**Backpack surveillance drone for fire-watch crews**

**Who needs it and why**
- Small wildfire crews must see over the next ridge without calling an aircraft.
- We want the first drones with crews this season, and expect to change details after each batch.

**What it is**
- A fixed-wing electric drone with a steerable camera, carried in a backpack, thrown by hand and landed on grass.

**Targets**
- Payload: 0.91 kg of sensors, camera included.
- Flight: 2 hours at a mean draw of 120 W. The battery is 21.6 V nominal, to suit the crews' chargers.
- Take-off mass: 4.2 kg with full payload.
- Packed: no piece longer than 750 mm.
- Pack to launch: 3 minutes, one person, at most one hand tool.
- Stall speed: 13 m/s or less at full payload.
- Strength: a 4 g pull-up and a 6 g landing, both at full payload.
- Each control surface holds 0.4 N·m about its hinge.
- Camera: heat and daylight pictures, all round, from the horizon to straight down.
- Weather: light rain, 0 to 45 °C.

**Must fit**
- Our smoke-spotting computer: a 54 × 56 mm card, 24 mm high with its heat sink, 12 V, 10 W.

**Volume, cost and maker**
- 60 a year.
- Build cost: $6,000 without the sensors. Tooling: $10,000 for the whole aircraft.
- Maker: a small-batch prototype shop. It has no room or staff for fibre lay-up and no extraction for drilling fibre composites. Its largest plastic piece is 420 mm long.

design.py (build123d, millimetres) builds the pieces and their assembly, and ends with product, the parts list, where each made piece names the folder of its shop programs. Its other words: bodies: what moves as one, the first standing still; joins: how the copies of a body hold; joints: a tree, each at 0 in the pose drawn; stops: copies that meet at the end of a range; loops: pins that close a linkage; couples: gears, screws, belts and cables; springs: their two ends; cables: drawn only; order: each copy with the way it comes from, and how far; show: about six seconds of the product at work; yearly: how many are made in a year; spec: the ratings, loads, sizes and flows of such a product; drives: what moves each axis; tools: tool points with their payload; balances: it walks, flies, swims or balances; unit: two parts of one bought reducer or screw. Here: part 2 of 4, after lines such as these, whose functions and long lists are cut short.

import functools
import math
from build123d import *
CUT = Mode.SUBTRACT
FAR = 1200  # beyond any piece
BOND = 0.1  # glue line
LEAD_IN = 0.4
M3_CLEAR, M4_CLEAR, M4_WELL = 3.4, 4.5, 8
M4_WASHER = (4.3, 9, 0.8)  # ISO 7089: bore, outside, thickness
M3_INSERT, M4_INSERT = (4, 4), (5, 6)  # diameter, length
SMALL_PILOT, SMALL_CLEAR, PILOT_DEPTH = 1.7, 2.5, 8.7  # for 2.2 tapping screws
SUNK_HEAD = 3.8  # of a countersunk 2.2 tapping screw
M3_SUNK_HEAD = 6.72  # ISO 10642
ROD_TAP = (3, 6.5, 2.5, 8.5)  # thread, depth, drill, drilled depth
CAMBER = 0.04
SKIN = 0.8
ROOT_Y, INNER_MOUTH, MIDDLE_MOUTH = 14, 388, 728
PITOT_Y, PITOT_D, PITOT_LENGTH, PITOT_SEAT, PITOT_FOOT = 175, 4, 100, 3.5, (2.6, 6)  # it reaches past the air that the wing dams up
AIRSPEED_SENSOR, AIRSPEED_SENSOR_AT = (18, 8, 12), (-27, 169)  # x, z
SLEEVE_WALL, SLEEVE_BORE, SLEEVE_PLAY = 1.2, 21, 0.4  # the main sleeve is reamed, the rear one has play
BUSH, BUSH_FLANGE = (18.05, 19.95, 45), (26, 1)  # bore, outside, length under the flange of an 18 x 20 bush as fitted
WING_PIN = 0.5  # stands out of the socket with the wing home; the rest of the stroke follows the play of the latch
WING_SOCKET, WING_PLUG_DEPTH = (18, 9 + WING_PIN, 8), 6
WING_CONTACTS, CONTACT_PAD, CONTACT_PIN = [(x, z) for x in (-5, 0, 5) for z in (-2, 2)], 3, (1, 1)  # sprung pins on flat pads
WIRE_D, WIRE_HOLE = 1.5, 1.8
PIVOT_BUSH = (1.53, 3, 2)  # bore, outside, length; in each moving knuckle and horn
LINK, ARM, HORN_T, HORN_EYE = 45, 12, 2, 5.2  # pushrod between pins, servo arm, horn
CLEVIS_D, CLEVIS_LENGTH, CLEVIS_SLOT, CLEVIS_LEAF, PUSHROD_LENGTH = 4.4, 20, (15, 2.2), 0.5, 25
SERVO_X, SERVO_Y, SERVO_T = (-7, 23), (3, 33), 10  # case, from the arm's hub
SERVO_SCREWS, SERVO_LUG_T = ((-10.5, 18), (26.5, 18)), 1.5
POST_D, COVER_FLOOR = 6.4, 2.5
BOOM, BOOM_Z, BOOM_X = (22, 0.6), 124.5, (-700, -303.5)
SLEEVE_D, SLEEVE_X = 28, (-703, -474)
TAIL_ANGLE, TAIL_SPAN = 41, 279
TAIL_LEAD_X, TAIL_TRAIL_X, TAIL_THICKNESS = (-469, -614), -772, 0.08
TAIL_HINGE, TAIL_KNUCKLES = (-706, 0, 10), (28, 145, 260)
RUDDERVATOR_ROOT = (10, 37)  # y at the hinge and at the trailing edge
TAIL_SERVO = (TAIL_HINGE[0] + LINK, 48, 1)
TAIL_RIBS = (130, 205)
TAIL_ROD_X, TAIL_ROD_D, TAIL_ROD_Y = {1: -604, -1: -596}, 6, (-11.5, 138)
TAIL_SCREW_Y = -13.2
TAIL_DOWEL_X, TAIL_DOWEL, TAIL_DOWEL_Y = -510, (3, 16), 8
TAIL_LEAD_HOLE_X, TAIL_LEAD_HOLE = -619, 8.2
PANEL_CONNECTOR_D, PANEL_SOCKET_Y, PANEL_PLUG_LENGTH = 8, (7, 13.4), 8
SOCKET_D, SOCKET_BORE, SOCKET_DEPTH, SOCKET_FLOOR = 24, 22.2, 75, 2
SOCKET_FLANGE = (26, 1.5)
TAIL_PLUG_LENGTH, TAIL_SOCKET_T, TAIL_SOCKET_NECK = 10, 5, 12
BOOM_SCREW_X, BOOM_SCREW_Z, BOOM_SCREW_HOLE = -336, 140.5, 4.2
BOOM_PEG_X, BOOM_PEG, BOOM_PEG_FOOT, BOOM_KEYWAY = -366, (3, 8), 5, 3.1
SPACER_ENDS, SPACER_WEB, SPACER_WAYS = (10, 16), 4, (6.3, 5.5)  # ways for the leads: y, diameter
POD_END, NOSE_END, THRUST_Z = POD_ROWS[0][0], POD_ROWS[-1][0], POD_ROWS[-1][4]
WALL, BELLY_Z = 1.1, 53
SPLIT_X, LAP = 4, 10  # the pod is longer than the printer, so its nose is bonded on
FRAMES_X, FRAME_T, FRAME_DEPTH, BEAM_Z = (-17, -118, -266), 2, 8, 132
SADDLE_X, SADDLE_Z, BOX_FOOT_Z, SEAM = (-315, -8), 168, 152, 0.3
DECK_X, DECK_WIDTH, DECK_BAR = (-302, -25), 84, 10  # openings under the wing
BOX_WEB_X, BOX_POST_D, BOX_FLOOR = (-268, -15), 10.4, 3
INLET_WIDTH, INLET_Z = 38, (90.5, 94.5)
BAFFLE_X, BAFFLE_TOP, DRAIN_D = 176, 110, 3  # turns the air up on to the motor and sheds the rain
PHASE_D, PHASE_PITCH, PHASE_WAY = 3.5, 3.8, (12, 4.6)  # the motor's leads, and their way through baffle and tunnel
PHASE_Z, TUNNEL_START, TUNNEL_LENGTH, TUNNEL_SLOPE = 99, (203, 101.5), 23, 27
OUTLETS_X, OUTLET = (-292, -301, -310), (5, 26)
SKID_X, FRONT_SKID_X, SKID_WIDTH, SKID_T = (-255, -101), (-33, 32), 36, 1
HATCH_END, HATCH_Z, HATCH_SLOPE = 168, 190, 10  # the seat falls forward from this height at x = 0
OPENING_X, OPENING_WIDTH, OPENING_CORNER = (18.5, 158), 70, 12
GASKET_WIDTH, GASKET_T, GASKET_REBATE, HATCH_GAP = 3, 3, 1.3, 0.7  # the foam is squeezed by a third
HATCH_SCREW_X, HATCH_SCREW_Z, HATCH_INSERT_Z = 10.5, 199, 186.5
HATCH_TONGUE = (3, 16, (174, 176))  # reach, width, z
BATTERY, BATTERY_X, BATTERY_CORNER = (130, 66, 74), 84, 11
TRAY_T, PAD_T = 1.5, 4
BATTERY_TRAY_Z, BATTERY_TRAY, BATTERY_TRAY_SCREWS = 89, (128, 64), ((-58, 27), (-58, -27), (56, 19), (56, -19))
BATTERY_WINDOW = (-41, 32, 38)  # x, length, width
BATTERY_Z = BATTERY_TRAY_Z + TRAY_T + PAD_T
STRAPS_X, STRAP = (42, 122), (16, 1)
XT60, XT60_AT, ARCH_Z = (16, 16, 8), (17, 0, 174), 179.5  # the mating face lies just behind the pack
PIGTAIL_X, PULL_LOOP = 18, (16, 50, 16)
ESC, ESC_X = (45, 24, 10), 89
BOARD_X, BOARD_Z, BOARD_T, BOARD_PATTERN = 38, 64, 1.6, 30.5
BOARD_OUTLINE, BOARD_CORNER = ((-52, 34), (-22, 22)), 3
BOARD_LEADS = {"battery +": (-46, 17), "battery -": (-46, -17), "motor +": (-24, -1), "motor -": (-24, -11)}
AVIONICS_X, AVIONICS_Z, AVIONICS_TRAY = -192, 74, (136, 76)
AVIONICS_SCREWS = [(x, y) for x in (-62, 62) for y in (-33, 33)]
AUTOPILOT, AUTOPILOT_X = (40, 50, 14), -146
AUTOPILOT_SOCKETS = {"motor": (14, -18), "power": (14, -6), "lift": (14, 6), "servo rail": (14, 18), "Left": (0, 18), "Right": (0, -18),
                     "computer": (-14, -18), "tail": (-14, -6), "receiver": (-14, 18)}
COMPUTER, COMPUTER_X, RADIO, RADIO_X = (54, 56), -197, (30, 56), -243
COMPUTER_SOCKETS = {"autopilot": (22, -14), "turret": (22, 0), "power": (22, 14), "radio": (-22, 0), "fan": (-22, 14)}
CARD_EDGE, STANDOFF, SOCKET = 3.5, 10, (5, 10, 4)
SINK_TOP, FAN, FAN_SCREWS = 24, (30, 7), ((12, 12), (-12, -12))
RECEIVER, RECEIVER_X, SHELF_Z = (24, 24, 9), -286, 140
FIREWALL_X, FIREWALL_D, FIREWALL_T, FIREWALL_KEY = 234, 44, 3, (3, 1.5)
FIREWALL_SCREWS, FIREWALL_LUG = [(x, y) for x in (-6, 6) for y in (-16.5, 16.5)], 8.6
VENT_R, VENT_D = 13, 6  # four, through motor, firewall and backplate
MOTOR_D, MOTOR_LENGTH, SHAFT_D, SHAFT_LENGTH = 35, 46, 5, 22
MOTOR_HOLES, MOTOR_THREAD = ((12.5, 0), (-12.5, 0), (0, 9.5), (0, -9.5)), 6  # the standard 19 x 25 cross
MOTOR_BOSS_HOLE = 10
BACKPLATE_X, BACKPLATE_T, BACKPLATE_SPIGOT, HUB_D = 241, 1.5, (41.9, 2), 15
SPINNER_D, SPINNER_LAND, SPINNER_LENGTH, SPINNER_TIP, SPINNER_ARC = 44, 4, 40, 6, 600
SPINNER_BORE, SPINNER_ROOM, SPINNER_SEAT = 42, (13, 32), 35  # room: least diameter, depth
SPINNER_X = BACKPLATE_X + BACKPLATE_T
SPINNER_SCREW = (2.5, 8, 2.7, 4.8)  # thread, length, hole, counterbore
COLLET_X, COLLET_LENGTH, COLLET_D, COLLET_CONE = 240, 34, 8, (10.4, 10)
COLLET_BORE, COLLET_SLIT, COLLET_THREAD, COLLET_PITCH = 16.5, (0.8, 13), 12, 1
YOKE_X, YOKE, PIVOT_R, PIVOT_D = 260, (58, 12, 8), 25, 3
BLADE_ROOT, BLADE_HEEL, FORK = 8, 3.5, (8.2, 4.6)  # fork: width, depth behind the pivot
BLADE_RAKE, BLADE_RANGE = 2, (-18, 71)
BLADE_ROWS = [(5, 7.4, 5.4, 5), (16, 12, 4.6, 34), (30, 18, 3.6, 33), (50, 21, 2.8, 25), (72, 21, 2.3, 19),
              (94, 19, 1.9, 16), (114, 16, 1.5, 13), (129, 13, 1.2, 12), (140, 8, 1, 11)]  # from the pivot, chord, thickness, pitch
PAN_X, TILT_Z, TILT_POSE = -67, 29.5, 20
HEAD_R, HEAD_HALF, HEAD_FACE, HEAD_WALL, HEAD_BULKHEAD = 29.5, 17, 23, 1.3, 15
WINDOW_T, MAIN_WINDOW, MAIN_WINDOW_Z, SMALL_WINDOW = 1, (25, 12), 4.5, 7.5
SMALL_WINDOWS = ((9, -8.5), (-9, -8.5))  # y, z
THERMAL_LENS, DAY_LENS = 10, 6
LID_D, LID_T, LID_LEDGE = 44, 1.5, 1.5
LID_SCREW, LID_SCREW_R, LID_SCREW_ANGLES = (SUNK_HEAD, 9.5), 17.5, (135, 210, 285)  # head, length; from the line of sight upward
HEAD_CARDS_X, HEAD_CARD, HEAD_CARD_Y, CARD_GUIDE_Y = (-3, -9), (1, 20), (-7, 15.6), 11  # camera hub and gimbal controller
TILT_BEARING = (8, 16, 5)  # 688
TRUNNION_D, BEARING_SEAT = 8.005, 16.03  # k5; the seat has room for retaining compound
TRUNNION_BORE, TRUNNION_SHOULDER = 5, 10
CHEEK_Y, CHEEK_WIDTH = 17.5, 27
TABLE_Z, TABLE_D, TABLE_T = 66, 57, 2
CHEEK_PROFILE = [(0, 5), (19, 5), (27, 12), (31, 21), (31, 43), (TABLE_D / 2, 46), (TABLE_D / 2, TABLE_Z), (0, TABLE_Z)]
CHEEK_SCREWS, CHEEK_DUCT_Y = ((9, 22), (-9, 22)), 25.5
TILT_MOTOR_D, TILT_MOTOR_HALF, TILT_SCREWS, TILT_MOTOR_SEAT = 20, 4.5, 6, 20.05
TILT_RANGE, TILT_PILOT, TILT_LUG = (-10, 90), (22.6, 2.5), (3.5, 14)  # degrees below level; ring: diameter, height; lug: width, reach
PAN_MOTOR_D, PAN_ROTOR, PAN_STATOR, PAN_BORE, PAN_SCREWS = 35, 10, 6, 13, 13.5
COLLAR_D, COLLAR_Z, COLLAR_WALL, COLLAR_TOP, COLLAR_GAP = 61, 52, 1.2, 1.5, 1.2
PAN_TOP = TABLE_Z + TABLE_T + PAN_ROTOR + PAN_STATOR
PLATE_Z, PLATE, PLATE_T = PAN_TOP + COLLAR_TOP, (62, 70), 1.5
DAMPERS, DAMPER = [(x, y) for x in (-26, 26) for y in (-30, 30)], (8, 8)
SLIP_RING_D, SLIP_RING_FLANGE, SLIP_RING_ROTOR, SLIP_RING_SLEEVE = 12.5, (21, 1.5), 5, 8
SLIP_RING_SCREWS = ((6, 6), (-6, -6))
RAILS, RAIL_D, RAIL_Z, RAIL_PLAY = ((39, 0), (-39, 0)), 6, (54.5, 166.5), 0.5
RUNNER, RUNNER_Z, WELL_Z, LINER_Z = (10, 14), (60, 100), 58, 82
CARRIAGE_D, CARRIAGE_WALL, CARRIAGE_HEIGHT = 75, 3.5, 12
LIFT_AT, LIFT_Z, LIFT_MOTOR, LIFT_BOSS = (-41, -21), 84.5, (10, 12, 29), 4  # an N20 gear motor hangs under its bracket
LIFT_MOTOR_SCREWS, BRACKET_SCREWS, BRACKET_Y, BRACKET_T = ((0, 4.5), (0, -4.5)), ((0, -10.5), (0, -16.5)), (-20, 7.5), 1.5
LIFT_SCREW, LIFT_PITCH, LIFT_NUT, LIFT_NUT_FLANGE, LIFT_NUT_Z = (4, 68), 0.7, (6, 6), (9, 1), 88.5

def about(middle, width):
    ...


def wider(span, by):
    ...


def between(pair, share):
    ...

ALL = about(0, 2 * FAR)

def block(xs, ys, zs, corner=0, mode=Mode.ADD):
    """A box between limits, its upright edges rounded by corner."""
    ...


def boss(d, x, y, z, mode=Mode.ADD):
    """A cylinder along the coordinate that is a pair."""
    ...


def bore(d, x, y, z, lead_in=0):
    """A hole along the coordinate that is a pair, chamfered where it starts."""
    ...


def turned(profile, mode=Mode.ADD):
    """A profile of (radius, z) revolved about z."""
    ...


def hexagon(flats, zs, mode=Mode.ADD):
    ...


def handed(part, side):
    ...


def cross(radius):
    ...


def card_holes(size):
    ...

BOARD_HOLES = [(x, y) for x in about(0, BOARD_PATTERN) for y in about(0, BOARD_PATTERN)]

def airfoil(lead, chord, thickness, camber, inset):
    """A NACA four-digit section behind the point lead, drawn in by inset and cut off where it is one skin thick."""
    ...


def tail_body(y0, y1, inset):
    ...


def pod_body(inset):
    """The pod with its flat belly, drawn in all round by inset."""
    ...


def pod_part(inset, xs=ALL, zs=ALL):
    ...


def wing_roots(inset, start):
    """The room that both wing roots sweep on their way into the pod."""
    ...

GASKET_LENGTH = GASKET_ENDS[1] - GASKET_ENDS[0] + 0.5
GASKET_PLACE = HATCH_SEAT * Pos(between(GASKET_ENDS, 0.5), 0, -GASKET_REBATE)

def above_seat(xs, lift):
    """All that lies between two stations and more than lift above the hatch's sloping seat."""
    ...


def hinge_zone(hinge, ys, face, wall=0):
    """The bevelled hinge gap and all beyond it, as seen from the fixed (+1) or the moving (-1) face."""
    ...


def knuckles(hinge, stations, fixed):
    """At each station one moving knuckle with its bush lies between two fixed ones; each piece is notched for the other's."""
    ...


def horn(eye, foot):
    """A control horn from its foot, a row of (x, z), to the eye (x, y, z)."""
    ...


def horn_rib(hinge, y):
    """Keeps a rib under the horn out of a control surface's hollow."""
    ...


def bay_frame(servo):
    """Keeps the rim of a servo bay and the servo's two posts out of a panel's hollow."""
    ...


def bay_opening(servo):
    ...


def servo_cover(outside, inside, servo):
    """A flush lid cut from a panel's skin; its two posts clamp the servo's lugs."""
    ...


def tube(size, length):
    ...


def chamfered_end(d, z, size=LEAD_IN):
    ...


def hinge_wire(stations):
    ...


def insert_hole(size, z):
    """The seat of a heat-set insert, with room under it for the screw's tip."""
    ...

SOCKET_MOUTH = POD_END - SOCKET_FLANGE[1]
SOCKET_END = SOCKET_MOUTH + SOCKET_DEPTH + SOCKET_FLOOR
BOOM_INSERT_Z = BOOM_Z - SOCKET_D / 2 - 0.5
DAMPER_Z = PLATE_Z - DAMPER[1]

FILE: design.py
def make_pod():
    with BuildPart() as frames:
        for x in FRAMES_X:
            block(about(x, FRAME_T), ALL, (0, SADDLE_Z))
        add(pod_part(FRAME_DEPTH, wider(DECK_X, 15), (0, BEAM_Z)), mode=CUT)
        for x in FRAMES_X:
            boss(BOX_POST_D - 0.8, x, 0, (BOX_FOOT_Z - 11, SADDLE_Z))
        # Arched bulkhead behind the hatch
        block((SPLIT_X - FRAME_T, FAR), ALL, (BOX_FOOT_Z, FAR))
        block((SPLIT_X - FRAME_T, FAR), about(0, DECK_WIDTH), (0, ARCH_Z), mode=CUT)
    with BuildPart() as deck:
        add(wing_roots(-SEAM - WALL, ROOT_Y + 2))
        for xs in zip((DECK_X[0] - DECK_BAR / 2, *FRAMES_X[:0:-1]), FRAMES_X[::-1]):
            block(wider(xs, -DECK_BAR / 2), about(0, DECK_WIDTH), ALL, 5, CUT)
        block((DECK_X[0] - DECK_BAR, DECK_X[1] + DECK_BAR + 2), ALL, (0, SADDLE_Z), mode=Mode.INTERSECT)
    with BuildPart() as room:
        add(pod_part(WALL, (POD_END + 2, SPLIT_X + 1)))
        add(frames.part, mode=CUT)
        add(deck.part, mode=CUT)
        # Boom housing, its cross web, the well of its screw and the receiver's shelf
        boss(SOCKET_D + 2.4, (POD_END, SOCKET_END), 0, BOOM_Z, CUT)
        block((POD_END, BOOM_PEG_X + 4), about(0, BOOM_KEYWAY + 4), (BOOM_Z, BOOM_Z + SOCKET_D / 2 + 3), mode=CUT)
        block(about(SOCKET_END - 1.4, FRAME_T), ALL, (BOOM_Z - 18, SHELF_Z), mode=CUT)
        boss(M4_WASHER[1] + 3, BOOM_SCREW_X, 0, ALL, CUT)
        block(about(RECEIVER_X, RECEIVER[0]), about(0, RECEIVER[1]), (SHELF_Z - 1.5, SHELF_Z), mode=CUT)
        # Rim and liner of the turret's well, the feet of its rails and the post of its lift
        boss(COLLAR_D + 2 * (COLLAR_GAP + WALL), PAN_X, 0, (0, LINER_Z), CUT)
        boss(COLLAR_D + 2 * (COLLAR_GAP + FRAME_T), PAN_X, 0, (0, WELL_Z), CUT)
        block(FRAMES_X[1::-1], about(0, FRAME_T), (0, WELL_Z), mode=CUT)
        with Locations((PAN_X, 0)), Locations(*RAILS):
            boss(RUNNER[0], 0, 0, (0, RUNNER_Z[0]), CUT)
        with Locations((PAN_X, 0)), Locations(LIFT_AT):
            block(about(0, POST_D), wider((BRACKET_SCREWS[1][1], BRACKET_SCREWS[0][1]), POST_D / 2), (0, LIFT_Z), 2, CUT)
        with Locations((AVIONICS_X, 0)), Locations(*AVIONICS_SCREWS):
            boss(POST_D, 0, 0, (0, AVIONICS_Z), CUT)
    with BuildPart() as pod:
        add(pod_part(0, (-FAR, SPLIT_X)))
        add(room.part, mode=CUT)
        # Wing saddle
        block(SADDLE_X, ALL, (SADDLE_Z, FAR), mode=CUT)
        block(SADDLE_X, about(0, 2 * ROOT_Y + 1), (BOX_FOOT_Z, FAR), mode=CUT)
        add(wing_roots(-SEAM, ROOT_Y), mode=CUT)
        bore(COLLAR_D + 2 * COLLAR_GAP, PAN_X, 0, (0, LINER_Z))
        bore(SOCKET_D + 2 * BOND, (POD_END, SOCKET_END), 0, BOOM_Z, LEAD_IN)
        block((POD_END, BOOM_PEG_X + 2.5), about(0, BOOM_KEYWAY + 1), (BOOM_Z, BOOM_Z + BOOM_PEG_FOOT + BOOM_PEG[1] + 0.5), mode=CUT)
        bore(M4_WASHER[1] + 2 * SEAM, BOOM_SCREW_X, 0, (BOOM_SCREW_Z, FAR))
        bore(M4_INSERT[0] + 0.3, BOOM_SCREW_X, 0, (BOOM_INSERT_Z, FAR))
        with Locations((BOOM_SCREW_X, 0)):
            insert_hole(M4_INSERT, BOOM_INSERT_Z)
        with Locations(*[(x, 0) for x in FRAMES_X]):
            insert_hole(M4_INSERT, BOX_FOOT_Z)
        with Locations((PAN_X, 0)), Locations(*RAILS):
            bore(RAIL_D + 2 * BOND, 0, 0, (RUNNER_Z[0], RAIL_Z[0]), LEAD_IN)
        with Locations((AVIONICS_X, 0)), Locations(*AVIONICS_SCREWS):
            bore(SMALL_PILOT, 0, 0, (AVIONICS_Z, AVIONICS_Z - PILOT_DEPTH))
        with Locations((PAN_X, 0)), Locations(LIFT_AT), Locations(*BRACKET_SCREWS):
            bore(SMALL_PILOT, 0, 0, (LIFT_Z, LIFT_Z - PILOT_DEPTH))
        for x in OUTLETS_X:
            block(about(x, OUTLET[0]), about(0, OUTLET[1]), (0, BOOM_Z - 30), 2, CUT)
    return pod.part


TUNNEL = Pos(TUNNEL_START[0], 0, TUNNEL_START[1]) * Rot(0, -TUNNEL_SLOPE, 0)


def make_nose():
    lap_inset, lap_top = WALL + 2 * BOND, BOX_FOOT_Z - 2
    reach, width, (low, high) = HATCH_TONGUE
    with BuildPart() as lap:
        add(pod_part(lap_inset, (SPLIT_X, SPLIT_X + 1), (0, lap_top)))
        add(pod_part(WALL / 2, (SPLIT_X + 0.5, SPLIT_X + 3), (0, lap_top)))
        add(pod_part(lap_inset + WALL, about(SPLIT_X, LAP)), mode=CUT)
        extrude(lap.faces().sort_by(Axis.X)[0], LAP, dir=(-1, 0, 0))
    with BuildPart() as guards:
        block((BAFFLE_X - WALL, BAFFLE_X), ALL, (0, BAFFLE_TOP))
        block(ALL, about(0, PHASE_WAY[0]), about(PHASE_Z, PHASE_WAY[1]), mode=CUT)
        with Locations(TUNNEL):  # keeps the motor's leads on the floor, clear of its bell
            block((0, TUNNEL_LENGTH), about(0, PHASE_WAY[0] + 2 * WALL), (-10, PHASE_WAY[1] / 2 + WALL))
            block((0, TUNNEL_LENGTH), about(0, PHASE_WAY[0]), (-10, PHASE_WAY[1] / 2), mode=CUT)
    with BuildPart() as room:
        add(pod_part(WALL, (0, FIREWALL_X - 1)))
        add(guards.part, mode=CUT)
        block((0, XT60_AT[0]), about(0, XT60[1] + 3), (XT60_AT[2] - XT60[2] / 2 - 1.5, FAR), mode=CUT)  # holder of the battery plug
        block((0, XT60_AT[0]), about(0, XT60[1] + 2 * BOND), about(XT60_AT[2], XT60[2] + 2 * BOND))
        add(above_seat((0, HATCH_END + 1.5), -GASKET_REBATE - WALL), mode=CUT)
        block((HATCH_END, HATCH_END + reach + 1.5), about(0, width + 3), (low - 3, FAR), mode=CUT)  # closed pocket for the hatch's tongue
        # Half frames stop the battery at both ends; air, board and leads pass between them
        for x, gap in zip(about(BATTERY_X, BATTERY[0] + 4), (BOARD_OUTLINE[1][1] + 1, ESC[1] / 2)):
            for ys in ((-FAR, -gap), (gap, FAR)):
                block(about(x, 3), ys, (0, BATTERY_Z + 12), mode=CUT)
        with Locations((BATTERY_X, 0)), Locations(*BATTERY_TRAY_SCREWS):
            boss(POST_D, 0, 0, (0, BATTERY_TRAY_Z), CUT)
        with Locations((BOARD_X, 0)), Locations(*BOARD_HOLES):
            boss(7.4, 0, 0, (0, BOARD_Z), CUT)
    with BuildPart() as nose:
        add(pod_part(0, (SPLIT_X, FAR)))
        add(room.part, mode=CUT)
        add(lap.part)
        add(above_seat((0, HATCH_END), 0), mode=CUT)
        block(OPENING_X, about(0, OPENING_WIDTH), (THRUST_Z, FAR), OPENING_CORNER, CUT)
        with Locations(GASKET_PLACE):
            rim = GASKET_WIDTH + SEAM
            block(about(0, GASKET_LENGTH + 2 * rim), about(0, OPENING_WIDTH + 2 * rim), (0, GASKET_T), OPENING_CORNER + rim, CUT)
        block(about(HATCH_END, 2 * (reach + SEAM)), about(0, width + 2 * SEAM), (low - 1.5, high + BOND), mode=CUT)
        # The firewall comes from behind, over a key, and is screwed to the lugs of a lip that takes the thrust
        with Locations(Plane.YZ.location * Pos(0, THRUST_Z)):
            lip = (FIREWALL_X + FIREWALL_T, NOSE_END)
            bore(FIREWALL_D + 2 * BOND, 0, 0, (FIREWALL_X - 1, lip[0]), LEAD_IN)
            bore(FIREWALL_D - 4, 0, 0, lip)
            block(about(0, FIREWALL_KEY[0] - SEAM), about(FIREWALL_D / 2, 2 * (FIREWALL_KEY[1] - SEAM)), (FIREWALL_X, lip[0]))
            with Locations(*[(x, y, NOSE_END) for x, y in FIREWALL_SCREWS]):
                boss(FIREWALL_LUG, 0, 0, (lip[0] - lip[1], 0))
                CounterSinkHole(M3_CLEAR / 2, M3_SUNK_HEAD / 2, lip[1] - lip[0], 90)
        block((BAFFLE_X, NOSE_END), about(0, INLET_WIDTH), INLET_Z, mode=CUT)
        bore(DRAIN_D, BAFFLE_X + 2, 0, (0, INLET_Z[0]))
        with Locations((HATCH_SCREW_X, 0)):
            bore(M3_INSERT[0] + SEAM, 0, 0, (HATCH_INSERT_Z, FAR))
            insert_hole(M3_INSERT, HATCH_INSERT_Z)
        with Locations((BOARD_X, 0)), Locations(*BOARD_HOLES):
            insert_hole(M3_INSERT, BOARD_Z)
        with Locations((BATTERY_X, 0)), Locations(*BATTERY_TRAY_SCREWS):
            bore(SMALL_PILOT, 0, 0, (BATTERY_TRAY_Z, BATTERY_TRAY_Z - PILOT_DEPTH))
    return nose.part


def make_hatch():
    xs = wider((SPLIT_X, HATCH_END), -SEAM)
    reach, width, zs = HATCH_TONGUE
    with BuildPart() as room:
        add(above_seat(wider(xs, -WALL), HATCH_GAP + WALL))
        block(OPENING_X, about(0, OPENING_WIDTH), (THRUST_Z, FAR), OPENING_CORNER)
        add(pod_body(WALL), mode=Mode.INTERSECT)
        boss(11, HATCH_SCREW_X, 0, ALL, CUT)
    with BuildPart() as hatch:
        add(pod_body(0))
        add(above_seat(xs, HATCH_GAP), mode=Mode.INTERSECT)
        add(room.part, mode=CUT)
        block((xs[1] - WALL, HATCH_END + reach), about(0, width), zs, 1)
        bore(M3_CLEAR, HATCH_SCREW_X, 0, ALL)
        bore(6.6, HATCH_SCREW_X, 0, (HATCH_SCREW_Z, FAR))
    return hatch.part


def make_hatch_gasket():
    with BuildPart() as gasket:
        with BuildSketch():
            RectangleRounded(GASKET_LENGTH + 2 * GASKET_WIDTH, OPENING_WIDTH + 2 * GASKET_WIDTH, OPENING_CORNER + GASKET_WIDTH)
            RectangleRounded(GASKET_LENGTH, OPENING_WIDTH, OPENING_CORNER, mode=CUT)
        extrude(amount=GASKET_T)
    return gasket.part


def skid(xs):
    with BuildPart() as strip:
        with BuildSketch():
            SlotOverall(xs[1] - xs[0], SKID_WIDTH)
        extrude(amount=SKID_T)
    return strip.part


def make_skid():
    return skid(SKID_X)


def make_front_skid():
    return skid(FRONT_SKID_X)


def battery_floor(thickness, hole):
    with BuildPart() as floor:
        with BuildSketch():
            RectangleRounded(*BATTERY_TRAY, 8)
            with Locations((BATTERY_WINDOW[0], 0)):
                RectangleRounded(*BATTERY_WINDOW[1:], 5, mode=CUT)
            with Locations(*BATTERY_TRAY_SCREWS):
                Circle(hole / 2, mode=CUT)
        extrude(amount=thickness)
    return floor.part


def make_battery_tray():
    return battery_floor(TRAY_T, SMALL_CLEAR)


def make_battery_pad():
    return battery_floor(PAD_T, 5)


def make_avionics_tray():
    with BuildPart() as tray:
        with BuildSketch():
            RectangleRounded(*AVIONICS_TRAY, 6)
            with Locations(*AVIONICS_SCREWS):
                Circle(SMALL_CLEAR / 2, mode=CUT)
            for x, size in ((COMPUTER_X, COMPUTER), (RADIO_X, RADIO)):
                with Locations((x - AVIONICS_X, 0)):
                    RectangleRounded(size[0] - 10, size[1] - 18, 5, mode=CUT)
                    with Locations(*card_holes(size)):
                        Circle(M3_CLEAR / 2, mode=CUT)
        extrude(amount=TRAY_T)
    return tray.part


def make_autopilot_pad():
    with BuildPart() as pad:
        with BuildSketch():
            RectangleRounded(*AUTOPILOT[:2], 3)
            RectangleRounded(AUTOPILOT[0] - 16, AUTOPILOT[1] - 16, 3, mode=CUT)
        extrude(amount=PAD_T)
    return pad.part


def make_power_board():
    with BuildPart() as board:
        block(*BOARD_OUTLINE, (0, BOARD_T), BOARD_CORNER)
        with Locations(*BOARD_HOLES):
            Hole(1.6)
        with Locations(*BOARD_LEADS.values()):
            Hole(1.4)
    return board.part


# ---------------------------------------------------------------- boom and tail

def tail_frame(side):
    return Rot(side * TAIL_ANGLE, 0, 0)


def tail_holes(play):
    """For each panel: its rod passes right through, its dowel and its socket through the near wall."""
    for side in (1, -1):
        with Locations(tail_frame(side)):
            bore(TAIL_ROD_D + play, TAIL_ROD_X[side], (side * TAIL_ROD_Y[0], side * SLEEVE_D), 0)
            bore(TAIL_DOWEL[0] + play, TAIL_DOWEL_X, (0, side * SLEEVE_D), 0)
            bore(TAIL_LEAD_HOLE, TAIL_LEAD_HOLE_X, (0, side * SLEEVE_D), 0)


def make_boom():
    with BuildPart() as boom:
        boss(BOOM[0], BOOM_X, 0, 0)
        bore(BOOM[0] - 2 * BOOM[1], BOOM_X, 0, 0)
        tail_holes(0.1)
        bore(BOOM_SCREW_HOLE, BOOM_SCREW_X, 0, ALL)
        bore(BOOM_PEG[0] + 0.1, BOOM_PEG_X, 0, (0, FAR))
    return boom.part


def make_boom_spacer():
    """Fills the boom where its peg stands and where its screw clamps it."""
    rear, front = (about(x, length) for x, length in zip((BOOM_PEG_X, BOOM_SCREW_X), SPACER_ENDS))
    with BuildPart() as spacer:
        boss(BOOM[0] - 2 * BOOM[1] - 2 * BOND, (rear[0], front[1]), 0, 0)
        chamfer(spacer.edges().filter_by(GeomType.CIRCLE), LEAD_IN)
        bore(M4_CLEAR, BOOM_SCREW_X, 0, ALL)
        bore(BOOM_PEG[0] + BOND, BOOM_PEG_X, 0, (BOOM_PEG_FOOT, FAR))
        with Locations(Rot(0, 0, 0), Rot(180, 0, 0)):
            block((rear[1], front[0]), (SPACER_WEB / 2, FAR), ALL, mode=CUT)
            bore(SPACER_WAYS[1], ALL, SPACER_WAYS[0], 0)
    return spacer.part


SOCKET_OUTSIDE = [(TAIL_SOCKET_NECK / 2, -SOCKET_DEPTH - SOCKET_FLOOR), (SOCKET_D / 2 - LEAD_IN, -SOCKET_DEPTH - SOCKET_FLOOR),
                  (SOCKET_D / 2, LEAD_IN - SOCKET_DEPTH - SOCKET_FLOOR), (SOCKET_D / 2, -SOCKET_FLANGE[1]),
                  (SOCKET_FLANGE[0] / 2, -SOCKET_FLANGE[1]), (SOCKET_FLANGE[0] / 2, 0)]
SOCKET_INSIDE = [(SOCKET_BORE / 2 + LEAD_IN, 0), (SOCKET_BORE / 2, -LEAD_IN), (SOCKET_BORE / 2, -SOCKET_DEPTH), (TAIL_SOCKET_NECK / 2, -SOCKET_DEPTH)]
KEYWAY_END = SOCKET_MOUTH - BOOM_PEG_X - 0.5


def make_boom_socket():
    with BuildPart() as socket:
        turned(SOCKET_OUTSIDE + SOCKET_INSIDE)
        bore(BOOM_SCREW_HOLE, ALL, 0, SOCKET_MOUTH - BOOM_SCREW_X)
        block((0, FAR), about(0, BOOM_KEYWAY), (KEYWAY_END, 0), mode=CUT)
        bore(BOOM_KEYWAY, (0, FAR), 0, KEYWAY_END)
    return socket.part


def make_tail_sleeve():
    rear, front = SLEEVE_X
    with BuildPart() as sleeve:
        boss(SLEEVE_D, SLEEVE_X, 0, 0)
        chamfer(sleeve.edges().filter_by(GeomType.CIRCLE), 1)
        bore(BOOM[0] + 2 * BOND, (front, BOOM_X[0]), 0, 0, LEAD_IN)
        bore(BOOM[0] - 6, SLEEVE_X, 0, 0)
        for xs in ((rear + 12, TAIL_LEAD_HOLE_X - 6), (TAIL_ROD_X[-1] + 8, TAIL_DOWEL_X - 5), (TAIL_DOWEL_X + 5, front - 8)):
            bore(SLEEVE_D - 2, xs, 0, 0)  # relieved between the bonded lands
        tail_holes(0.3)
        for side in (1, -1):
            with Locations(tail_frame(side)):
                bore(M3_CLEAR, TAIL_ROD_X[side], (0, -side * SLEEVE_D), 0)
                bore(6.4, TAIL_ROD_X[side], (side * TAIL_SCREW_Y, -side * SLEEVE_D), 0)
    return sleeve.part


def tail_root(wall):
    """Copes a panel to the sleeve and to the other panel."""
    bore(SLEEVE_D + 2 * wall, ALL, 0, 0)
    with Locations(tail_frame(-1)):
        block(ALL, (-FAR, SEAM / 2 + wall), ALL, mode=CUT)


def make_tail_panel(side=1):
    rod_x, root = TAIL_ROD_X[side], SLEEVE_D / 2
    with BuildPart() as room:
        add(tail_body(0, TAIL_SPAN - SKIN, SKIN))
        add(hinge_zone(TAIL_HINGE, ALL, 1, SKIN), mode=CUT)
        tail_root(SKIN)
        for y in TAIL_RIBS:
            block(ALL, about(y, SKIN), ALL, mode=CUT)
            with Locations((TAIL_SERVO[0] + 5, y, 0)), GridLocations(18, 0, 4, 1):
                boss(8, 0, about(0, SKIN), 0)
        for ys in ((0, root + 14), (TAIL_RIBS[0] - 6, TAIL_ROD_Y[1] + 1)):
            block(about(rod_x, SLEEVE_WALL), ys, ALL, mode=CUT)
            boss(TAIL_ROD_D + 2.6, rod_x, ys, 0, CUT)
        boss(TAIL_DOWEL[0] + 2.6, TAIL_DOWEL_X, (0, TAIL_DOWEL_Y + TAIL_DOWEL[1] + 1), 0, CUT)
        boss(TAIL_LEAD_HOLE + 2, TAIL_LEAD_HOLE_X, (0, root + PANEL_PLUG_LENGTH), 0, CUT)
        bay_frame(TAIL_SERVO)
    with BuildPart() as panel:
        add(tail_body(0, TAIL_SPAN, 0))
        add(hinge_zone(TAIL_HINGE, ALL, 1), mode=CUT)
        tail_root(0)
        add(room.part, mode=CUT)
        bore(TAIL_ROD_D + 2 * BOND, rod_x, (0, TAIL_ROD_Y[1]), 0)
        bore(TAIL_DOWEL[0] + 2 * BOND, TAIL_DOWEL_X, (0, TAIL_DOWEL_Y + TAIL_DOWEL[1]), 0)
        for x in (TAIL_LEAD_HOLE_X, (rod_x + TAIL_DOWEL_X) / 2):
            bore(TAIL_LEAD_HOLE, x, (0, root + PANEL_PLUG_LENGTH), 0)
        bay_opening(TAIL_SERVO)
        knuckles(TAIL_HINGE, TAIL_KNUCKLES, fixed=True)
    return handed(panel.part, side)


def ruddervator_body(wall):
    (near, far), x = RUDDERVATOR_ROOT, TAIL_HINGE[0]
    with BuildPart() as body:
        add(tail_body(0, TAIL_SPAN - wall, wall))
        add(hinge_zone(TAIL_HINGE, ALL, -1, wall), mode=CUT)
        with Locations(Pos(x, near) * Rot(0, 0, -math.degrees(math.atan2(far - near, x - TAIL_TRAIL_X)))):
            block(ALL, (-FAR, wall), ALL, mode=CUT)
    return body.part


def make_ruddervator(side=1):
    x, (_, y, z) = TAIL_HINGE[0], TAIL_SERVO
    with BuildPart() as room:
        add(ruddervator_body(SKIN))
        horn_rib(TAIL_HINGE, y)
    with BuildPart() as surface:
        add(ruddervator_body(0))
        add(room.part, mode=CUT)
        horn((x, y, z + ARM), ((x - 3, 6.5), (x - 3, 2), (x - 16, 2)))
        knuckles(TAIL_HINGE, TAIL_KNUCKLES, fixed=False)
    return handed(surface.part, side)


def make_tail_servo_cover(side=1):
    with BuildPart() as cover:
        add(servo_cover(*(tail_body(0, TAIL_SPAN, t) for t in (0, SKIN)), TAIL_SERVO))
        with Locations(TAIL_SERVO):
            block(about(0, 24), about(0, CLEVIS_D), (0, 30), 1, CUT)  # slot for the servo's arm and its clevis
    return handed(cover.part, side)


def make_tail_rod():
    thread, depth, drill, drilled = ROD_TAP
    with BuildPart() as rod:
        boss(TAIL_ROD_D, 0, 0, (0, TAIL_ROD_Y[1] - TAIL_ROD_Y[0]))
        bore(thread, 0, 0, (0, depth))
        bore(drill, 0, 0, (0, drilled))
    return rod.part


def make_tail_wire():
    return hinge_wire(TAIL_KNUCKLES)


# ---------------------------------------------------------------- propeller drive

def make_firewall():
    with BuildPart() as firewall:
        with BuildSketch():
            Circle(FIREWALL_D / 2)
            Circle(MOTOR_BOSS_HOLE / 2, mode=CUT)
            with Locations(*MOTOR_HOLES):
                Circle(M3_CLEAR / 2, mode=CUT)
            with PolarLocations(VENT_R, 4, 45):
                Circle(VENT_D / 2, mode=CUT)
            with Locations(*FIREWALL_SCREWS):
                Circle(3 / 2, mode=CUT)  # tapped M3
            with Locations((0, FIREWALL_D / 2)):
                Rectangle(FIREWALL_KEY[0], 2 * FIREWALL_KEY[1], mode=CUT)
        extrude(amount=FIREWALL_T)
    return firewall.part


COLLET_PROFILE = [(0, 0), (COLLET_CONE[0] / 2, 0), (COLLET_D / 2, COLLET_CONE[1]), (COLLET_D / 2, COLLET_LENGTH - 0.7), (COLLET_D / 2 - 0.7, COLLET_LENGTH), (0, COLLET_LENGTH)]
COLLET_TAP = (7, 2.05, 8.5)  # thread depth, drill, drilled depth


def make_collet():
    with BuildPart() as collet:
        turned(COLLET_PROFILE)
        bore(SHAFT_D, 0, 0, (0, COLLET_BORE))
        bore(SPINNER_SCREW[0], 0, 0, (COLLET_LENGTH, COLLET_LENGTH - COLLET_TAP[0]))
        bore(COLLET_TAP[1], 0, 0, (COLLET_LENGTH, COLLET_LENGTH - COLLET_TAP[2]))
        block(ALL, about(0, COLLET_SLIT[0]), (0, COLLET_SLIT[1]), mode=CUT)
    return collet.part


HUB_LENGTH = YOKE_X - YOKE[2] / 2 - BACKPLATE_X
SEAT_LENGTH = COLLET_X + COLLET_CONE[1] - BACKPLATE_X
BACKPLATE_OUTSIDE = [(SPINNER_D / 2, 0), (SPINNER_D / 2, BACKPLATE_T), (BACKPLATE_SPIGOT[0] / 2, BACKPLATE_T),
                     (BACKPLATE_SPIGOT[0] / 2, BACKPLATE_T + BACKPLATE_SPIGOT[1] - LEAD_IN), (BACKPLATE_SPIGOT[0] / 2 - LEAD_IN, BACKPLATE_T + BACKPLATE_SPIGOT[1]),
                     (HUB_D / 2, BACKPLATE_T + BACKPLATE_SPIGOT[1]), (HUB_D / 2, HUB_LENGTH)]
BACKPLATE_INSIDE = [(COLLET_D / 2, HUB_LENGTH), (COLLET_D / 2, SEAT_LENGTH), (between((COLLET_D, COLLET_CONE[0]), SEAT_LENGTH / COLLET_CONE[1]) / 2, 0)]


def make_backplate():
    with BuildPart() as plate:
        turned(BACKPLATE_OUTSIDE + BACKPLATE_INSIDE)
        bore(COLLET_D + 0.1, 0, 0, ALL)
        with Locations(*cross(VENT_R)):
            bore(VENT_D, 0, 0, ALL)
    return plate.part


def make_yoke():
    with BuildPart() as yoke:
        with BuildSketch():
            RectangleRounded(*YOKE[:2], 1)
            with PolarLocations(PIVOT_R, 2):
                RectangleRounded(2 * FORK[1], FORK[0], 1.5, mode=CUT)
                Rectangle(2 * FORK[1], FORK[0], align=(Align.MIN, Align.CENTER), mode=CUT)
        extrude(amount=YOKE[2] / 2, both=True)
        Hole((COLLET_D + 0.1) / 2)
        for x in (-PIVOT_R, PIVOT_R):
            bore(PIVOT_D + 0.1, x, ALL, 0)
    return yoke.part


SPINNER_INSIDE = [(SPINNER_BORE / 2, 0), (SPINNER_BORE / 2, SPINNER_LAND - 0.5), (SPINNER_ROOM[0] / 2, SPINNER_ROOM[1]), (0, SPINNER_ROOM[1])]
SPINNER_SLOT = (YOKE[1] + 0.6, YOKE_X + YOKE[2] / 2 + 1 - SPINNER_X)  # width, depth


def make_spinner():
    with BuildPart() as spinner:
        with BuildSketch(Plane.XZ):
            with BuildLine():
                flank = RadiusArc((SPINNER_TIP / 2, SPINNER_LENGTH), (SPINNER_D / 2, SPINNER_LAND), SPINNER_ARC)
                Polyline(flank @ 1, (SPINNER_D / 2, 0), *SPINNER_INSIDE, (0, SPINNER_LENGTH), flank @ 0)
            make_face()
        revolve(axis=Axis.Z)
        bore(SPINNER_SCREW[2], 0, 0, ALL)
        bore(SPINNER_SCREW[3], 0, 0, (SPINNER_SEAT, FAR))
        block(ALL, about(0, SPINNER_SLOT[0]), (0, SPINNER_SLOT[1]), mode=CUT)
    return spinner.part

# ---------------------------------------------------------------- camera turret

def make_turret_rail():
    with BuildPart() as rail:
        boss(RAIL_D, 0, 0, (0, RAIL_Z[1] - RAIL_Z[0]))
    return rail.part


def make_lift_bracket():
    with BuildPart() as bracket:
        block(about(0, LIFT_MOTOR[0]), BRACKET_Y, (0, BRACKET_T), 2)
        bore(LIFT_BOSS + 0.4, 0, 0, ALL)
        with Locations(*LIFT_MOTOR_SCREWS):
            bore(1.8, 0, 0, ALL)
        with Locations(*BRACKET_SCREWS):
            bore(SMALL_CLEAR, 0, 0, ALL)
    return bracket.part


def make_turret_carriage():
    zs = (DAMPER_Z - CARRIAGE_HEIGHT, DAMPER_Z)
    with BuildPart() as carriage:
        boss(CARRIAGE_D, 0, 0, zs)
        bore(CARRIAGE_D - 2 * CARRIAGE_WALL, 0, 0, zs)
        with Locations(*DAMPERS):
            boss(DAMPER[0] + 2, 0, 0, zs)
            insert_hole(M3_INSERT, DAMPER_Z)
        with Locations(LIFT_AT):  # the arm that rests on the lift nut's flange
            block(about(0, LIFT_NUT_FLANGE[0]), (-LIFT_NUT_FLANGE[0] / 2, -LIFT_AT[1]), (LIFT_NUT_Z + LIFT_NUT_FLANGE[1], LIFT_NUT_Z + LIFT_NUT[1]), 4)
            bore(LIFT_NUT[0] + 2 * BOND, 0, 0, (LIFT_NUT_Z + LIFT_NUT_FLANGE[1], FAR), LEAD_IN)
        with Locations(*RAILS):
            block(about(0, RUNNER[0]), about(0, RUNNER[1]), RUNNER_Z, 4)
            bore(RAIL_D + RAIL_PLAY, 0, 0, RUNNER_Z, LEAD_IN)
    return carriage.part


def make_gimbal_plate():
    with BuildPart() as plate:
        with BuildSketch():
            RectangleRounded(*PLATE, 5)
            with Locations(*cross(43)):
                Circle(23, mode=CUT)
            Circle(SLIP_RING_D / 2 + BOND, mode=CUT)
            with Locations(*DAMPERS, *cross(PAN_SCREWS)):
                Circle(M3_CLEAR / 2, mode=CUT)
            with Locations(*SLIP_RING_SCREWS):
                Circle(2 / 2, mode=CUT)  # tapped M2
        extrude(amount=PLATE_T)
    return plate.part


def make_collar():
    with BuildPart() as collar:
        boss(COLLAR_D, 0, 0, (COLLAR_Z, PLATE_Z))
        chamfer(collar.edges().filter_by(GeomType.CIRCLE), 0.3)
        bore(COLLAR_D - 2 * COLLAR_WALL, 0, 0, (COLLAR_Z, PAN_TOP))
        pilot = (PAN_TOP - 2, PAN_TOP)  # centres the pan motor on the slip ring
        boss(PAN_MOTOR_D + 3, 0, 0, pilot)
        bore(PAN_MOTOR_D + BOND, 0, 0, pilot, LEAD_IN)
        bore(SLIP_RING_D + BOND, 0, 0, ALL)
        with Locations(*cross(PAN_SCREWS)):
            bore(M3_CLEAR, 0, 0, ALL)
        with Locations(*SLIP_RING_SCREWS):
            bore(SMALL_CLEAR, 0, 0, ALL)
        bore(6, -PAN_MOTOR_D / 2 - 6.5, 0, ALL)  # for the pan motor's lead
    return collar.part


def make_pan_table():
    with BuildPart() as table:
        with BuildSketch():
            Circle(TABLE_D / 2)
            Circle(SLIP_RING_SLEEVE / 2, mode=CUT)
            with Locations(*cross(PAN_SCREWS)):
                Circle(M3_CLEAR / 2, mode=CUT)
            with PolarLocations(0, 2), Locations(*CHEEK_SCREWS):
                Circle(SMALL_CLEAR / 2, mode=CUT)
        extrude(amount=TABLE_T)
    return table.part


def cheek():
    """One side of the fork, with the duct for its lead."""
    turned(CHEEK_PROFILE)
    block(about(0, CHEEK_WIDTH), (CHEEK_Y, FAR), ALL, mode=Mode.INTERSECT)
    with Locations(*CHEEK_SCREWS):
        bore(SMALL_PILOT, 0, 0, (TABLE_Z, TABLE_Z - PILOT_DEPTH))
    block(about(0, 8), (CHEEK_Y - 2, CHEEK_DUCT_Y + 1.5), (TABLE_Z - 9, TABLE_Z), 1, CUT)
    block(about(0, 6), (CHEEK_DUCT_Y - 2, CHEEK_DUCT_Y + 1.5), (TILT_Z + 5, TABLE_Z), 1, CUT)


TILT_STATOR_END = HEAD_HALF + 2 * TILT_MOTOR_HALF


def make_motor_cheek():
    swing, reach, ys = (TILT_RANGE[1] - TILT_RANGE[0]) / 2, TILT_LUG[1] + 0.5, (CHEEK_Y, CHEEK_Y + TILT_PILOT[1])
    with BuildPart() as groove:  # its ends stop the head's lug
        with Locations(*[Rot(0, swing * k / 4, 0) for k in range(-4, 5)]):
            block(about(0, TILT_LUG[0]), ys, (-2 * reach, 0))
        boss(2 * reach, 0, ys, 0, Mode.INTERSECT)
    with BuildPart() as side:
        cheek()
        bore(TILT_PILOT[0] + 0.8, 0, ys, TILT_Z)
        add(Pos(0, 0, TILT_Z) * groove.part, mode=CUT)
        bore(TILT_MOTOR_D + 1, 0, (ys[1], TILT_STATOR_END - 3), TILT_Z, LEAD_IN)
        bore(TILT_MOTOR_SEAT, 0, (CHEEK_Y, TILT_STATOR_END), TILT_Z)
        for x in (-TILT_SCREWS, TILT_SCREWS):
            bore(2.2, x, ALL, TILT_Z)
            bore(4.4, x, (TILT_STATOR_END + HEAD_WALL, FAR), TILT_Z)
    return side.part


def make_bearing_cheek():
    with BuildPart() as side:
        cheek()
        bore(BEARING_SEAT, 0, (CHEEK_Y, CHEEK_Y + TILT_BEARING[2]), TILT_Z, LEAD_IN)
        bore(TILT_BEARING[1] - 2, 0, (CHEEK_Y, CHEEK_DUCT_Y + 3), TILT_Z)
    return side.part


LID_HOLES = [(LID_SCREW_R * math.cos(math.radians(a)), LID_SCREW_R * math.sin(math.radians(a))) for a in LID_SCREW_ANGLES]


def make_head():
    seat = HEAD_FACE - WINDOW_T
    with BuildPart() as room:
        Sphere(HEAD_R - HEAD_WALL, rotation=(90, 0, 0))
        block((-FAR, HEAD_BULKHEAD), (2 * LID_T - HEAD_HALF, HEAD_HALF - HEAD_WALL), ALL, mode=Mode.INTERSECT)
    with BuildPart() as lugs:
        ys = (LID_T - HEAD_HALF, LID_T - HEAD_HALF + PILOT_DEPTH + 1)
        with Locations(*[Rot(0, -angle, 0) for angle in LID_SCREW_ANGLES]):
            boss(POST_D - 1, LID_SCREW_R, ys, 0)
            block((LID_SCREW_R, HEAD_R), ys, about(0, POST_D - 2))
            bore(SMALL_PILOT, LID_SCREW_R, (ys[0], ys[0] + PILOT_DEPTH), 0)
        Sphere(HEAD_R - HEAD_WALL / 2, rotation=(90, 0, 0), mode=Mode.INTERSECT)
    with BuildPart() as head:
        Sphere(HEAD_R, rotation=(90, 0, 180))
        block((-FAR, HEAD_FACE), about(0, 2 * HEAD_HALF), ALL, mode=Mode.INTERSECT)
        add(room.part, mode=CUT)
        bore(LID_D + 2 * BOND, 0, (-HEAD_HALF, LID_T - HEAD_HALF), 0)
        bore(LID_D - 2 * LID_LEDGE, 0, (-HEAD_HALF, 2 * LID_T - HEAD_HALF), 0)
        add(lugs.part)
        # The tilt motor's pilot ring with the stop lug, and grooved guides for the two cards
        ring = (HEAD_HALF, HEAD_HALF + TILT_PILOT[1])
        boss(TILT_PILOT[0], 0, ring, 0)
        with Locations(Rot(0, -between(TILT_RANGE, 0.5), 0)):
            block(about(0, TILT_LUG[0]), ring, (-TILT_LUG[1], 0))
        bore(TILT_MOTOR_D + BOND, 0, ring[::-1], 0, SEAM)
        for z in about(0, HEAD_CARD[1]):
            block(wider(HEAD_CARDS_X[::-1], 2), (CARD_GUIDE_Y, HEAD_HALF - HEAD_WALL), about(z, 3))
        for x in HEAD_CARDS_X:
            block(about(x, HEAD_CARD[0] + 2 * BOND), (CARD_GUIDE_Y, HEAD_HALF - HEAD_WALL), about(0, HEAD_CARD[1] + 2 * BOND), mode=CUT)
        for x in (-TILT_SCREWS, TILT_SCREWS):
            bore(2.2, x, (0, FAR), 0)
        with BuildSketch(Plane.YZ.offset(seat)):
            with Locations((0, MAIN_WINDOW_Z)):
                SlotOverall(*(size + 2 * BOND for size in MAIN_WINDOW))
            with Locations(*SMALL_WINDOWS):
                Circle(SMALL_WINDOW / 2 + BOND)
        extrude(amount=WINDOW_T, mode=CUT)
        bore(THERMAL_LENS + 2 * BOND, (HEAD_BULKHEAD, seat), 0, MAIN_WINDOW_Z, LEAD_IN)
        for y, z in SMALL_WINDOWS:
            bore(DAY_LENS + 2 * BOND, (HEAD_BULKHEAD, seat), y, z, LEAD_IN)
    return head.part


TRUNNION_START = LID_T + CHEEK_Y - HEAD_HALF
LID_PROFILE = [(0, 0), (LID_D / 2, 0), (LID_D / 2, LID_T), (TRUNNION_SHOULDER / 2, LID_T), (TRUNNION_SHOULDER / 2, TRUNNION_START),
               (TRUNNION_D / 2, TRUNNION_START), *chamfered_end(TRUNNION_D, TRUNNION_START + TILT_BEARING[2])]


def make_head_lid():
    with BuildPart() as lid:
        turned(LID_PROFILE)
        bore(TRUNNION_BORE, 0, 0, ALL)
        with Locations(*[(x, y, LID_T) for x, y in LID_HOLES]):
            CounterSinkHole(SMALL_CLEAR / 2, LID_SCREW[0] / 2, counter_sink_angle=90)
    return lid.part


# ---------------------------------------------------------------- bought parts

def make_screw(d, length, head_d, head_h, key, domed=True):
    """The origin is under the head; key is the width of its recess."""
    with BuildPart() as screw:
        boss(head_d, 0, 0, (0, head_h))
        fillet(screw.edges().sort_by(Axis.Z)[-1], head_h * (0.7 if domed else 0.1))
        turned([(0, -length), (0.38 * d, -length), (d / 2, 0.12 * d - length), (d / 2, 0), (0, 0)])
        hexagon(key, (head_h * 0.4, head_h), CUT)
    return screw.part


def make_tapping_screw(d, length, head_d, head_h):
    with BuildPart() as screw:
        turned([(0, -length), (0.1 * d, -length), (d / 2, 0.8 * d - length), (d / 2, 0), (head_d / 2, 0), (head_d / 2, 0.6 * head_h), (head_d / 3, head_h), (0, head_h)])
        with PolarLocations(0, 2, angular_range=180):
            block(about(0, d), about(0, 0.5), (head_h / 2, head_h), mode=CUT)
    return screw.part


def make_sunk_tapping_screw(length):
    with BuildPart() as screw:
        turned([(0, -length), (0.2, -length), (1.1, 1.8 - length), (1.1, 1.1 - SUNK_HEAD / 2), (SUNK_HEAD / 2, 0), (0, 0)])
        with PolarLocations(0, 2, angular_range=180):
            block(about(0, 1.9), about(0, 0.5), (-0.7, 0), mode=CUT)
    return screw.part


def make_firewall_screw():
    with BuildPart() as screw:
        turned([(0, -6), (1.15, -6), (1.5, -5.65), (1.5, 1.5 - M3_SUNK_HEAD / 2), (M3_SUNK_HEAD / 2, 0), (0, 0)])
        hexagon(2, (-1.1, 0), CUT)
    return screw.part


def make_nut(d, flats, height, collar=0):
    with BuildPart() as nut:
        hexagon(flats, (0, height))
        if collar:
            boss(flats - 0.4, 0, 0, (height, height + collar))
        bore(d, 0, 0, ALL)
    return nut.part


def make_washer(hole, d, thickness):
    return tube((d, (d - hole) / 2), thickness)


def make_insert(size):
    with BuildPart() as insert:
        boss(size[0], 0, 0, (-size[1], 0))
        bore(size[0] - 1, 0, 0, ALL)
    return insert.part


def make_dowel(d, length):
    with BuildPart() as dowel:
        boss(d, 0, 0, (0, length))
        chamfer(dowel.edges().filter_by(GeomType.CIRCLE), d / 10)
    return dowel.part


def make_thumb_screw():
    with BuildPart() as screw:
        boss(12, 0, 0, (5, 7.5))
        with PolarLocations(6.2, 18):
            bore(1.2, 0, 0, ALL)
        boss(6, 0, 0, (0, 5))
        boss(3, 0, 0, (-16, 0))
    return screw.part


def make_bush():
    with BuildPart() as bush:
        boss(BUSH[1], 0, 0, (0, BUSH[2]))
        boss(BUSH_FLANGE[0], 0, 0, (-BUSH_FLANGE[1], 0))
        bore(BUSH[0], 0, 0, ALL)
    return bush.part


def make_trunnion_grommet():
    return tube((TRUNNION_BORE, 0.5), TRUNNION_START + TILT_BEARING[2] + 0.3)


def make_bearing_ring(outer):
    d, outside, width = TILT_BEARING
    return tube((outside, 2.65) if outer else (d + 2.6, 1.3), width)


def make_servo():
    with BuildPart() as servo:
        block(SERVO_X, SERVO_Y, about(0, SERVO_T), 1.5)
        with Locations(*SERVO_SCREWS):
            block(about(0, 7.2), about(0, 7), about(0, SERVO_LUG_T), 1)
            bore(SMALL_CLEAR, 0, 0, ALL)
        bore(4.1, 0, (SERVO_Y[0], SERVO_Y[0] + 6), 0)
    return servo.part


def make_servo_arm():
    with BuildPart() as arm:
        with BuildSketch(Plane.XZ):
            Polygon((-3, 0), (3, 0), (2, ARM), (-2, ARM), align=None)
            with Locations((0, ARM)):
                Circle(2)
                Circle(PIVOT_BUSH[0] / 2, mode=CUT)
        extrude(amount=HORN_T / 2, both=True)
        boss(6.4, 0, (-HORN_T / 2, SERVO_Y[0] - BOND), 0)
        boss(4, 0, (0, SERVO_Y[0] + 5.9), 0)
    return arm.part


def make_clevis():
    """Two leaves of spring sheet on a rolled, tapped barrel."""
    depth, slot = CLEVIS_SLOT
    width = slot + 2 * CLEVIS_LEAF
    with BuildPart() as clevis:
        with BuildSketch(Plane.XZ):
            Circle(CLEVIS_D / 2)
            Polygon((0, -1.7), (depth + 2, -1), (depth + 2, 1), (0, 1.7), align=None)
        extrude(amount=width / 2, both=True)
        block(ALL, about(0, slot), ALL, mode=CUT)
        boss(width - BOND, (depth, CLEVIS_LENGTH), 0, 0)
        bore(2, (depth, CLEVIS_LENGTH), 0, 0)
        boss(WIRE_D, 0, about(0, slot), 0)  # the pin is part of one leaf and snaps into the other
    return clevis.part


def make_pushrod():
    with BuildPart() as rod:
        boss(2, 0, 0, (-PUSHROD_LENGTH, 0))
    return rod.part


def make_wing_connector(pins):
    """The contacts meet at y = 0."""
    with BuildPart() as half:
        block(about(0, WING_SOCKET[0]), (-WING_SOCKET[1], -WING_PIN) if pins else (BOND, WING_PLUG_DEPTH), about(0, WING_SOCKET[2]))
        for x, z in WING_CONTACTS:
            boss(CONTACT_PIN[0], x, (-WING_PIN, 0), z) if pins else boss(CONTACT_PAD, x, (0, BOND), z)
    return half.part


def make_tail_connector(pins):
    """The contacts meet at x = 0; the pads are rings, so neither half needs clocking."""
    radii = [1.8 * k for k in range(6)]
    with BuildPart() as half:
        if pins:
            boss(BOOM[0], (CONTACT_PIN[1], TAIL_SOCKET_T), 0, 0)
            boss(TAIL_SOCKET_NECK - 2 * BOND, (TAIL_SOCKET_T, 2 * TAIL_SOCKET_T), 0, 0)
            for k, r in enumerate(radii):
                boss(CONTACT_PIN[0], (0, CONTACT_PIN[1]), r * (-1) ** k, 0)
        else:
            for r in radii[::-1]:
                boss(2 * r + 1.5, (-BOND, 0), 0, 0)
                if r:
                    bore(2 * r - 1.5, (-BOND, 0), 0, 0)
            boss(BOOM[0] - 2 * BOOM[1] - BOND, (-TAIL_PLUG_LENGTH, -BOND), 0, 0)
    return half.part


def make_panel_connector(pins):
    """The contacts meet at z = 0."""
    with BuildPart() as half:
        boss(PANEL_CONNECTOR_D, 0, 0, (CONTACT_PIN[1], CONTACT_PIN[1] + PANEL_PLUG_LENGTH) if pins else (PANEL_SOCKET_Y[0] - PANEL_SOCKET_Y[1], -BOND))
        with PolarLocations(2, 3):
            boss(CONTACT_PIN[0], 0, 0, (0, CONTACT_PIN[1])) if pins else boss(CONTACT_PAD, 0, 0, (-BOND, 0))
    return half.part


def make_pitot():
    """Its foot takes the two hoses from the side."""
    with BuildPart() as probe:
        turned([(0, 0), (PITOT_D / 2, 0), (PITOT_D / 2, PITOT_LENGTH - 4), (1, PITOT_LENGTH), (0.6, PITOT_LENGTH), (0.6, 12), (0, 12)])
        block(about(0, PITOT_FOOT[1]), about(0, PITOT_FOOT[1]), (-PITOT_FOOT[0], 0), 1)
    return probe.part


def make_airspeed_sensor():
    with BuildPart() as sensor:
        block(about(0, AIRSPEED_SENSOR[0]), (0, AIRSPEED_SENSOR[1]), about(0, AIRSPEED_SENSOR[2]), 1)
    return sensor.part


def make_motor_stator():
    """Mounting face with its pilot at z = 0, bearing tube and twelve wound teeth."""
    with BuildPart() as stator:
        turned([(0, 0), (15.5, 0), (MOTOR_D / 2, -3), (MOTOR_D / 2, -7), (7, -7), (7, 5 - MOTOR_LENGTH), (0, 5 - MOTOR_LENGTH)])
        with PolarLocations(0, 12):
            block((6, 14), about(0, 3), (10 - MOTOR_LENGTH, -10))
        boss(MOTOR_BOSS_HOLE - 2 * BOND, 0, 0, (0, 2))
        with PolarLocations(VENT_R, 4, 45):
            bore(4.5, 0, 0, (-7, 0))
        with Locations(*MOTOR_HOLES):
            bore(3, 0, 0, (-MOTOR_THREAD, 0))
        bore(SHAFT_D + 0.06, 0, 0, ALL)
    return stator.part


def make_motor_rotor():
    """Magnet bell and shaft."""
    with BuildPart() as rotor:
        turned([(0, -MOTOR_LENGTH), (14, -MOTOR_LENGTH), (MOTOR_D / 2, 4 - MOTOR_LENGTH), (MOTOR_D / 2, -7.5), (14.4, -7.5),
                (14.4, 4.9 - MOTOR_LENGTH), (SHAFT_D / 2, 4.9 - MOTOR_LENGTH), *chamfered_end(SHAFT_D, SHAFT_LENGTH)])
        with PolarLocations(10, 5):
            bore(5.5, 0, 0, ALL)
    return rotor.part


def make_blade():
    """The pivot is the z axis; the heel meets the yoke when the blade swings forward."""
    with BuildPart() as blade:
        loft([Pos(y * math.tan(math.radians(BLADE_RAKE)), y) * Rot(0, pitch - 90, 0) * Face(airfoil((chord / 2, 0, 0), chord, thickness, -CAMBER, 0))
              for y, chord, thickness, pitch in BLADE_ROWS])
        half = BLADE_ROOT / 2
        turned([(0, -half), (half - 0.7, -half), (half, 0.7 - half), (half, half - 0.7), (half - 0.7, half), (0, half)])
        block(about(0, BLADE_ROOT - 1.6), (0, BLADE_ROWS[0][0] + 0.5), about(0, BLADE_ROOT))
        block((0, BLADE_ROOT / 2), (-BLADE_HEEL, 0), about(0, BLADE_ROOT - 3))
        bore(PIVOT_D + 0.1, 0, 0, ALL)
    return blade.part


def make_battery():
    length, width, height = BATTERY
    with BuildPart() as pack:
        block(about(0, length), about(0, width), (0, height), BATTERY_CORNER)
        fillet(pack.edges().group_by(Axis.Z)[-1], 2)
        block((PIGTAIL_X, PIGTAIL_X + 8), about(0, XT60[1]), (height, height + XT60[2]), 2)  # outlet of the pigtail
        with BuildSketch(Plane.YZ):
            with Locations((0, height)):
                RectangleRounded(PULL_LOOP[1], 2 * PULL_LOOP[2], 12)
                RectangleRounded(PULL_LOOP[1] - 2, 2 * PULL_LOOP[2] - 2, 11, mode=CUT)
        extrude(amount=PULL_LOOP[0] / 2, both=True)
    return pack.part


def make_xt60(socket):
    """The mating face is at x = 0; the socket's nose enters the plug's shroud."""
    with BuildPart() as half:
        block((0, XT60[0]) if socket else (-XT60[0], 0), about(0, XT60[1]), about(0, XT60[2]))
        for y in about(0, 7.2):
            boss(4.4, (-6.5, 0), y, 0) if socket else bore(4.4, (-7, 0), y, 0)
    return half.part


def make_strap():
    height = BATTERY[2] + PAD_T + TRAY_T
    with BuildPart() as strap:
        with BuildSketch(Plane.YZ):
            with Locations((0, height / 2)):
                RectangleRounded(BATTERY[1] + 2 * STRAP[1], height + 2 * STRAP[1], 1 + STRAP[1])
                RectangleRounded(BATTERY[1], height, 1, mode=CUT)
        extrude(amount=STRAP[0] / 2, both=True)
    return strap.part


def sockets(places, z):
    with Locations(*places):
        block(about(0, SOCKET[0]), about(0, SOCKET[1]), (z, z + SOCKET[2]))


def make_motor_controller():
    with BuildPart() as controller:
        block(about(0, ESC[0]), about(0, ESC[1]), (-ESC[2], 0), 2)
        with GridLocations(0, 3, 1, 7):
            block(ALL, about(0, 1.5), (-ESC[2], 2 - ESC[2]), mode=CUT)
    return controller.part


def make_autopilot():
    with BuildPart() as autopilot:
        block(about(0, AUTOPILOT[0]), about(0, AUTOPILOT[1]), (0, AUTOPILOT[2]), 3)
        sockets(AUTOPILOT_SOCKETS.values(), AUTOPILOT[2])
    return autopilot.part


def card(size):
    block(about(0, size[0]), about(0, size[1]), (0, BOARD_T), 2)
    with Locations(*card_holes(size)):
        bore(3.2, 0, 0, ALL)


def make_computer():
    with BuildPart() as computer:
        card(COMPUTER)
        block(about(0, 34), about(0, 40), (BOARD_T, SINK_TOP))  # module and finned heat sink
        with GridLocations(0, 4, 1, 9):
            block(ALL, about(0, 2.6), (10, SINK_TOP), mode=CUT)
        with Locations(*FAN_SCREWS):
            boss(5, 0, 0, (10, SINK_TOP))
            bore(2.5, 0, 0, (SINK_TOP - 7, SINK_TOP))
        sockets(COMPUTER_SOCKETS.values(), BOARD_T)
    return computer.part
